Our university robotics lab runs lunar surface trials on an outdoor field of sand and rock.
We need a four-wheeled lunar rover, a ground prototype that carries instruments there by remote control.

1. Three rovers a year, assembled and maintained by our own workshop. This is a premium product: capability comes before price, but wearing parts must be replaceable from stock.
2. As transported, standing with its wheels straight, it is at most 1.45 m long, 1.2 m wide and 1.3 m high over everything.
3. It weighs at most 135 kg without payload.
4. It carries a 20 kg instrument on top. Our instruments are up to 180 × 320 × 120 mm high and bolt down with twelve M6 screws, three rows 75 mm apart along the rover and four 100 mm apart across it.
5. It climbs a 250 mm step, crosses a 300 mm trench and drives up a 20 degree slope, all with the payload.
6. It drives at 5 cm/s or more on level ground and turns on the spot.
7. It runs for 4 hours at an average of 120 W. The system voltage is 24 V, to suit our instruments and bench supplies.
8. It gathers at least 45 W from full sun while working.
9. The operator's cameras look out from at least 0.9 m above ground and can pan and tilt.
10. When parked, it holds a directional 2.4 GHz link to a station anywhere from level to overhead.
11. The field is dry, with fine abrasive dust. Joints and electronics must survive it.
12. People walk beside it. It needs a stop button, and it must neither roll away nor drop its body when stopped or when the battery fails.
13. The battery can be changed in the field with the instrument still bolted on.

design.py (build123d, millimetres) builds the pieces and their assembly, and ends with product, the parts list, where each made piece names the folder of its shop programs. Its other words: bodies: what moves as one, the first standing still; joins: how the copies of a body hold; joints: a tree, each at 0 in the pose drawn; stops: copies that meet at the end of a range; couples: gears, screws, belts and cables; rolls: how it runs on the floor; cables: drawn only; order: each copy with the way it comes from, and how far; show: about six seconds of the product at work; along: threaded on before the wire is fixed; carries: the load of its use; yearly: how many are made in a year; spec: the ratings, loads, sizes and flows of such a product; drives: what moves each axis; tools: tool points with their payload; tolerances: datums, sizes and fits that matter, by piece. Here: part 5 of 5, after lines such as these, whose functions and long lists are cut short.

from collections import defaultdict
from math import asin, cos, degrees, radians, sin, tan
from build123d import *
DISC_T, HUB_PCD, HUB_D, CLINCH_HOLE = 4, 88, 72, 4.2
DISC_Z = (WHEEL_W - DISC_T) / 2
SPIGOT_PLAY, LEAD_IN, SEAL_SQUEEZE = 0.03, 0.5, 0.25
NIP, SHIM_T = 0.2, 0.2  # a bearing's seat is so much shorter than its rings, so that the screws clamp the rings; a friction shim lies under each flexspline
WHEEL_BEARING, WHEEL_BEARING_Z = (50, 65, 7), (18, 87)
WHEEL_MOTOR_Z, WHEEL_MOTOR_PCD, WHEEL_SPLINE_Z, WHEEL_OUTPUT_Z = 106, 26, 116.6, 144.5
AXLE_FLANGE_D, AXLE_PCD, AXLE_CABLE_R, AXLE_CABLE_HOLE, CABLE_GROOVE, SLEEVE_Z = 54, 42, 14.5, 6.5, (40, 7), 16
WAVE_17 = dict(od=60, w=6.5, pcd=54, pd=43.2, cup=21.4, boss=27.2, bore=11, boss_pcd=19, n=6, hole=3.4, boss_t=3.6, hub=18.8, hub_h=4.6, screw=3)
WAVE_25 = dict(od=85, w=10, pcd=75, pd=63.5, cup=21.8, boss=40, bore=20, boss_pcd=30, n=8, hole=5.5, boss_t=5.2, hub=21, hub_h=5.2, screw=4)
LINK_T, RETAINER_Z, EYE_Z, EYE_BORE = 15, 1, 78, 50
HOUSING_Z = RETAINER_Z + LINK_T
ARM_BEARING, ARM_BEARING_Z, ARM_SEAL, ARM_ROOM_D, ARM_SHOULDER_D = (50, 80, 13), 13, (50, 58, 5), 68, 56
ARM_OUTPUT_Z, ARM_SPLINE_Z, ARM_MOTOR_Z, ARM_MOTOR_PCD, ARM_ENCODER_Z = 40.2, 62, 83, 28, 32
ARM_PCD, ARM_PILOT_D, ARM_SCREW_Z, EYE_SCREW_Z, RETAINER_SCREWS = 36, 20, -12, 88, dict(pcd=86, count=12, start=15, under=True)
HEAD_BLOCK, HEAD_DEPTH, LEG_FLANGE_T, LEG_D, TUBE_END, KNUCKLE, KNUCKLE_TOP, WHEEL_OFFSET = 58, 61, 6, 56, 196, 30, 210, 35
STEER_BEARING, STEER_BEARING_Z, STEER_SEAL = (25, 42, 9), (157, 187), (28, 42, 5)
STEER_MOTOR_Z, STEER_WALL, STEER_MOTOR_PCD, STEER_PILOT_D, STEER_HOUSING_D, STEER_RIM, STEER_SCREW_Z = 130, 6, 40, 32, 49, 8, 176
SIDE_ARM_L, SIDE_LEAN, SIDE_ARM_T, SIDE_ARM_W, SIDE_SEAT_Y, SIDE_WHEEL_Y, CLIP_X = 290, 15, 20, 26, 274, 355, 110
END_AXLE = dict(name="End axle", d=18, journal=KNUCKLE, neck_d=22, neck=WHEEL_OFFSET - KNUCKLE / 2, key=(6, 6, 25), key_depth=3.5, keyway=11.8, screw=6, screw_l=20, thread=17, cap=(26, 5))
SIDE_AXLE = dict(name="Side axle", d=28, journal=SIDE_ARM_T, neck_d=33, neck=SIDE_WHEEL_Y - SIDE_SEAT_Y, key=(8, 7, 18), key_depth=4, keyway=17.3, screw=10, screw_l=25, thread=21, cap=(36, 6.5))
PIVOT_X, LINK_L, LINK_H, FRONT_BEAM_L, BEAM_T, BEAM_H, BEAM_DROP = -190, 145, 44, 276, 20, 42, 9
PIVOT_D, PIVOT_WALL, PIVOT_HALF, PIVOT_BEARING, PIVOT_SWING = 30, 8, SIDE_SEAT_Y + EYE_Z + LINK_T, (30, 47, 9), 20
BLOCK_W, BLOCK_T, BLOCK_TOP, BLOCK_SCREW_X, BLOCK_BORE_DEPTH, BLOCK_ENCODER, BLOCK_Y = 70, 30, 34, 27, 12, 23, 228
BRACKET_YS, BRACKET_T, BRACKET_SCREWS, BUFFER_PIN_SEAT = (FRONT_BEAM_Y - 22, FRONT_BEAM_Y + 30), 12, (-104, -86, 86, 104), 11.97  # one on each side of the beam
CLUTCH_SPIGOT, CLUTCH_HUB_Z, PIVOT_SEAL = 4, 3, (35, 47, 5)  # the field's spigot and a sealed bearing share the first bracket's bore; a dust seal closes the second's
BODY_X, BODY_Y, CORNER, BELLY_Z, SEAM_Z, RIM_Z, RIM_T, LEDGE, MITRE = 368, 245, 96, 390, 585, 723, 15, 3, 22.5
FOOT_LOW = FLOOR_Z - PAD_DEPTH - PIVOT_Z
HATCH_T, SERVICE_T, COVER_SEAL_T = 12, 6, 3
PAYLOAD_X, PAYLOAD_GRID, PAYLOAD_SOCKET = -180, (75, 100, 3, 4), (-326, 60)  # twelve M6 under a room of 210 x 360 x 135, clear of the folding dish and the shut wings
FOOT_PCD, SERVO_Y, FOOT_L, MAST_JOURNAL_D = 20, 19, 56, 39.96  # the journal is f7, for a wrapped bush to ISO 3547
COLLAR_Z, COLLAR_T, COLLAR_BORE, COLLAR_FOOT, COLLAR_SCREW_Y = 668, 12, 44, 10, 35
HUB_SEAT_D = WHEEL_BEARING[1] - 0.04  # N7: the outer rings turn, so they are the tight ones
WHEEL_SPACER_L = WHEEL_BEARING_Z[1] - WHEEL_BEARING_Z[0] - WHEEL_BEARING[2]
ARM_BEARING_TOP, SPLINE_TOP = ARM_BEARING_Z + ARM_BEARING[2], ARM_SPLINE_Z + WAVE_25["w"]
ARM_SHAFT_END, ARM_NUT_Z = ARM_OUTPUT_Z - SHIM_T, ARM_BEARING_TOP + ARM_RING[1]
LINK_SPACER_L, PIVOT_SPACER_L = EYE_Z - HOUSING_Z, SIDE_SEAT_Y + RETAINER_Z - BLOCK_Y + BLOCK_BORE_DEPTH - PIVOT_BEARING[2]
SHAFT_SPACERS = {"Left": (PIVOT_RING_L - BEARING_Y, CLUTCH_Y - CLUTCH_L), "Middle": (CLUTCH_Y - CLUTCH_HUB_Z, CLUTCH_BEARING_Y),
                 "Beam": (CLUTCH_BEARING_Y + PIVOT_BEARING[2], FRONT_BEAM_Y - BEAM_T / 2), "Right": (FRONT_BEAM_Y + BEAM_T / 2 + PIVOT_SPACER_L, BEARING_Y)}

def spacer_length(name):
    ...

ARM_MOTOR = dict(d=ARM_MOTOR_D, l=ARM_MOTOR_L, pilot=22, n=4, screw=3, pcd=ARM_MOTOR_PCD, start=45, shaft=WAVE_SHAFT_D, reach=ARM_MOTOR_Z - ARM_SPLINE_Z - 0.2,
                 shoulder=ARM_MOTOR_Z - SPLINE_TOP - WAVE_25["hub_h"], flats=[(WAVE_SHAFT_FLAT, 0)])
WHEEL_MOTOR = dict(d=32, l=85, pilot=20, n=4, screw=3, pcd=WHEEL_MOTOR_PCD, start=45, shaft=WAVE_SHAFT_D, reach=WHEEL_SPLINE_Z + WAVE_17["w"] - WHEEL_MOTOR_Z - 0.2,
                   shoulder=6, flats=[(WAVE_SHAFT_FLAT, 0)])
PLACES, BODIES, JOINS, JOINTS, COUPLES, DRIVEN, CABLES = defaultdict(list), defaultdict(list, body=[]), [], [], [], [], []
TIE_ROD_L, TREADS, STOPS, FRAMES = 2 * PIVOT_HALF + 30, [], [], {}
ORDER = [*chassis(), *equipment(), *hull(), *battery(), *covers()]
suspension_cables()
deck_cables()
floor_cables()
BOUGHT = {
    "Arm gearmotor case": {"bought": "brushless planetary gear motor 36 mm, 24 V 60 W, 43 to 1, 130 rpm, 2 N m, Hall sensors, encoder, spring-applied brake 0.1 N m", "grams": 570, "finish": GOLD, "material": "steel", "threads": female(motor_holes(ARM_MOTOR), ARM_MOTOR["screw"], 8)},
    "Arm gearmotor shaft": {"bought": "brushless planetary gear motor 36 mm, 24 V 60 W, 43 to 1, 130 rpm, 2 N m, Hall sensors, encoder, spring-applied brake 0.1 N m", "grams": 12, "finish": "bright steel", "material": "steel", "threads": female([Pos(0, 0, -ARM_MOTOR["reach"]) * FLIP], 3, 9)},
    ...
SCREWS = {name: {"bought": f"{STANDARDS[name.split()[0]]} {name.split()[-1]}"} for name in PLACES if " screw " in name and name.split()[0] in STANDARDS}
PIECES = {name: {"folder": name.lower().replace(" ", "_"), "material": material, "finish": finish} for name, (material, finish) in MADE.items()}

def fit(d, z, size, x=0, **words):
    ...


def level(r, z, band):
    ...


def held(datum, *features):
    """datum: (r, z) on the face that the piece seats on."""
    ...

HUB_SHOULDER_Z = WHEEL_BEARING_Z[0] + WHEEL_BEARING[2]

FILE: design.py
TOLERANCES = {
    "Wheel hub": held((31.5, HUB_SHOULDER_Z), level(31.5, WHEEL_BEARING_Z[1], 0.02), *[fit(HUB_SEAT_D, z + 3, "H7") for z in WHEEL_BEARING_Z], fit(HUB_D - SPIGOT_PLAY, 92, "h6")),
    "Wheel bearing spacer": held((26, 0), level(26, WHEEL_SPACER_L, 0.02)),
    "Drive sleeve": held((26, WHEEL_BEARING_Z[1] + WHEEL_BEARING[2]), level(22, SLEEVE_Z + NIP, 0.05), level(12, WHEEL_MOTOR_Z, 0.05), fit(WHEEL_BEARING[0], WHEEL_BEARING_Z[0] + 3, "h7"),
                         fit(WAVE_17["od"], WHEEL_SPLINE_Z + 1, "H7"), fit(WHEEL_MOTOR["pilot"], WHEEL_MOTOR_Z + 2, "H7")),
    "Drive cup": held((42, DISC_Z + DISC_T), fit(HUB_D, 92, "H7"), fit(WAVE_17["bore"], WHEEL_OUTPUT_Z + 3, "H7")),
    "Wheel flexspline clamp": held((10, 0), fit(WAVE_17["bore"] - SPIGOT_PLAY, 5, "h6")),
    **{sizes["name"]: held((26.2, WHEEL_BEARING_Z[0]), level(10, SLEEVE_Z, 0.05), fit(WHEEL_BEARING[0] + SPIGOT_PLAY, SLEEVE_Z + 1, "H7"), fit(sizes["d"] - 0.02, -sizes["neck"] - 10, "h6")) for sizes in (END_AXLE, SIDE_AXLE)},
    "Arm housing": held((37, ARM_BEARING_TOP), level(41, HOUSING_Z + NIP, 0.03), level(41, ARM_SPLINE_Z, 0.02), fit(ARM_BEARING[1], ARM_BEARING_TOP - 3, "H7"), fit(WAVE_25["od"], ARM_SPLINE_Z + 5, "H7")),
    "Arm shaft": held((26.5, ARM_BEARING_Z), level(22, ARM_SHAFT_END, 0.05), fit(ARM_BEARING[0], ARM_BEARING_Z + 5, "h7"), fit(WAVE_25["bore"] - SPIGOT_PLAY, ARM_OUTPUT_Z + 1, "h6"), fit(ARM_PILOT_D - SPIGOT_PLAY, -1.5, "h6")),
    "Motor adaptor": held((41, SPLINE_TOP), level(30, EYE_Z, 0.02), fit(WAVE_25["od"] - SPIGOT_PLAY, SPLINE_TOP + 1.5, "h6"), fit(EYE_BORE - SPIGOT_PLAY, EYE_Z + 6, "h6"), fit(ARM_MOTOR["pilot"], ARM_MOTOR_Z - 2, "H7")),
    "Bearing retainer": held((37, ARM_BEARING_Z), level(42, HOUSING_Z, 0.03), fit(ARM_BEARING[1], ARM_BEARING_Z + 1.5, "H7")),
    "Inner link": held((37, ARM_BEARING_Z), level(42, HOUSING_Z, 0.03), fit(ARM_BEARING[1], ARM_BEARING_Z + 1.5, "H7", position=0.025), fit(PIVOT_D, 8, "H7", LINK_L, position=0.025)),
    "Outer link": held((30, 0), fit(EYE_BORE, 8, "H7", position=0.025), fit(PIVOT_D, 8, "H7", LINK_L, position=0.025)),
    "Link spacer": held((18, 0), level(18, LINK_SPACER_L, 0.02)),
    "Side arm": held((13, 0), fit(ARM_PILOT_D, -2, "H7"), fit(SIDE_AXLE["d"], -10, "H7", SIDE_ARM_L)),
    "Leg flange": held((13, 0), fit(ARM_PILOT_D, -2, "H7")),
    "Leg tube": held((26, TUBE_END), fit(STEER_HOUSING_D, TUBE_END - 5, "H7"), fit(STEER_PILOT_D, STEER_MOTOR_Z + 3, "H7")),
    "Steering bearing housing": held((26, TUBE_END), *[fit(STEER_BEARING[1], z + 3, "H7") for z in STEER_BEARING_Z], fit(STEER_HOUSING_D - SPIGOT_PLAY, TUBE_END - 5, "h6")),
    "Steering spindle": held((13.2, TUBE_END), fit(STEER_BEARING[0], STEER_BEARING_Z[1] + 3, "h7")),
    "Pivot block": held((FOOT_LOW, -BLOCK_T / 2), fit(PIVOT_BEARING[1], -6, "H7", position=0.04)),
    "Clutch bracket": held((FOOT_LOW, BRACKET_T / 2), fit(PIVOT_SEAL[1], BRACKET_T / 2, "H7", position=0.04)),
    **{f"{name} shaft spacer": held((16.5, 0), level(16.5, spacer_length(name), 0.03)) for name in SHAFT_SPACERS},
    "Pivot spacer": held((16.5, 0), level(16.5, PIVOT_SPACER_L, 0.03)),
    "Mast foot": held((15, 0), fit(MAST_JOURNAL_D, FOOT_L - 9, [-0.01, 0.015])),
    "Mast collar": held((24.5, 0), fit(COLLAR_BORE, COLLAR_T / 2, "H7")),
    "together": [["Floor", "Pivot block"], ["Floor", "Clutch bracket"]],
}
# Stances on four wheels: the side wheels pass under their axes, and stand 100 or more before or behind the centre of mass while an end wheel is lifted
SHIFTING, SIDES_FORWARD, SIDES_BACK = ({"carriage pivot": pivot, "left arm": side, "right arm": side, "front arm": front, "rear arm": rear} for pivot, side, front, rear in ((-8, 22, 40, 0), (0, 42, 16, 17), (0, -15, 20, 21)))

# Loads at 124 kg with the payload, on three wheels and on a step of 280: a wheel 790 N; the pivot 290 N m (clutch 500); a steering gear, its leg level, 58 N m (peak 60, brake 94).
# An arm takes 132 N m with its leg level, 204 at the end of a side arm's swing, and 210 when its wheel pulls at its peak (gear 229 repeated).
# An arm bearing takes 8.7 kN with a side force of 0.4 (rated 20.9). On a slope of 27 degrees a wheel holds 21 N m (brake 36).
# Open and shut, the wings lie on stops that take a hand's 100 N; in between, their clutches slip. Mast and antenna brackets take the same 100 N.
product = {
    "name": "Four-wheel rhombus lunar rover robot, ground prototype",
    "yearly": 3,
    "pieces": {**PIECES, **BOUGHT, **SCREWS},
    "bodies": dict(BODIES),
    "joins": JOINS,
    "joints": JOINTS,
    "stops": STOPS,
    "couples": COUPLES,
    "drives": DRIVEN,
    "rolls": {"along": [-1, 0, 0], "wheels": TREADS},
    "tools": [{"on": "Hatch-1", "at": [PAYLOAD_X, 0, SEAM_Z + HATCH_T], "payload_kg": 20}],  # the payload is bolted to the hatch
    "carries": [{"on": ["Hatch-1"], "newtons": 200}],
    "tolerances": TOLERANCES,
    "cables": CABLES,
    "order": ORDER,
    "show": [{"move": {"roll": 200, "mast pan": 40, "head tilt": 20, "dish elevation": -25, "left wing": 25, "right wing": 25}, "seconds": 1.2},
             {"move": {"front steering": -45, "rear steering": -45, "antenna fold": 25, "mast pan": -40}, "seconds": 0.7},
             {"move": {"front steering": 0, "rear steering": 0, "antenna fold": 0, "mast pan": 0, "left wing": 0, "right wing": 0}, "seconds": 0.7},
             {"move": SHIFTING, "seconds": 0.6},
             {"move": SIDES_FORWARD, "seconds": 0.5},
             {"move": {"roll": 350, "front arm": 78}, "seconds": 0.6},
             {"move": SIDES_FORWARD, "seconds": 0.5},
             {"move": SHIFTING, "seconds": 0.4},
             {"move": SIDES_BACK, "seconds": 0.6},
             {"move": {"roll": 450, "rear arm": 70}, "seconds": 0.7}],
    "spec": {"grams": 120000, "size": [1300, None, None], "volts": 24, "watts": 120, "run_hours": 4,
             "loads": [{"on": "Hatch-1", "newtons": 200}]},
}
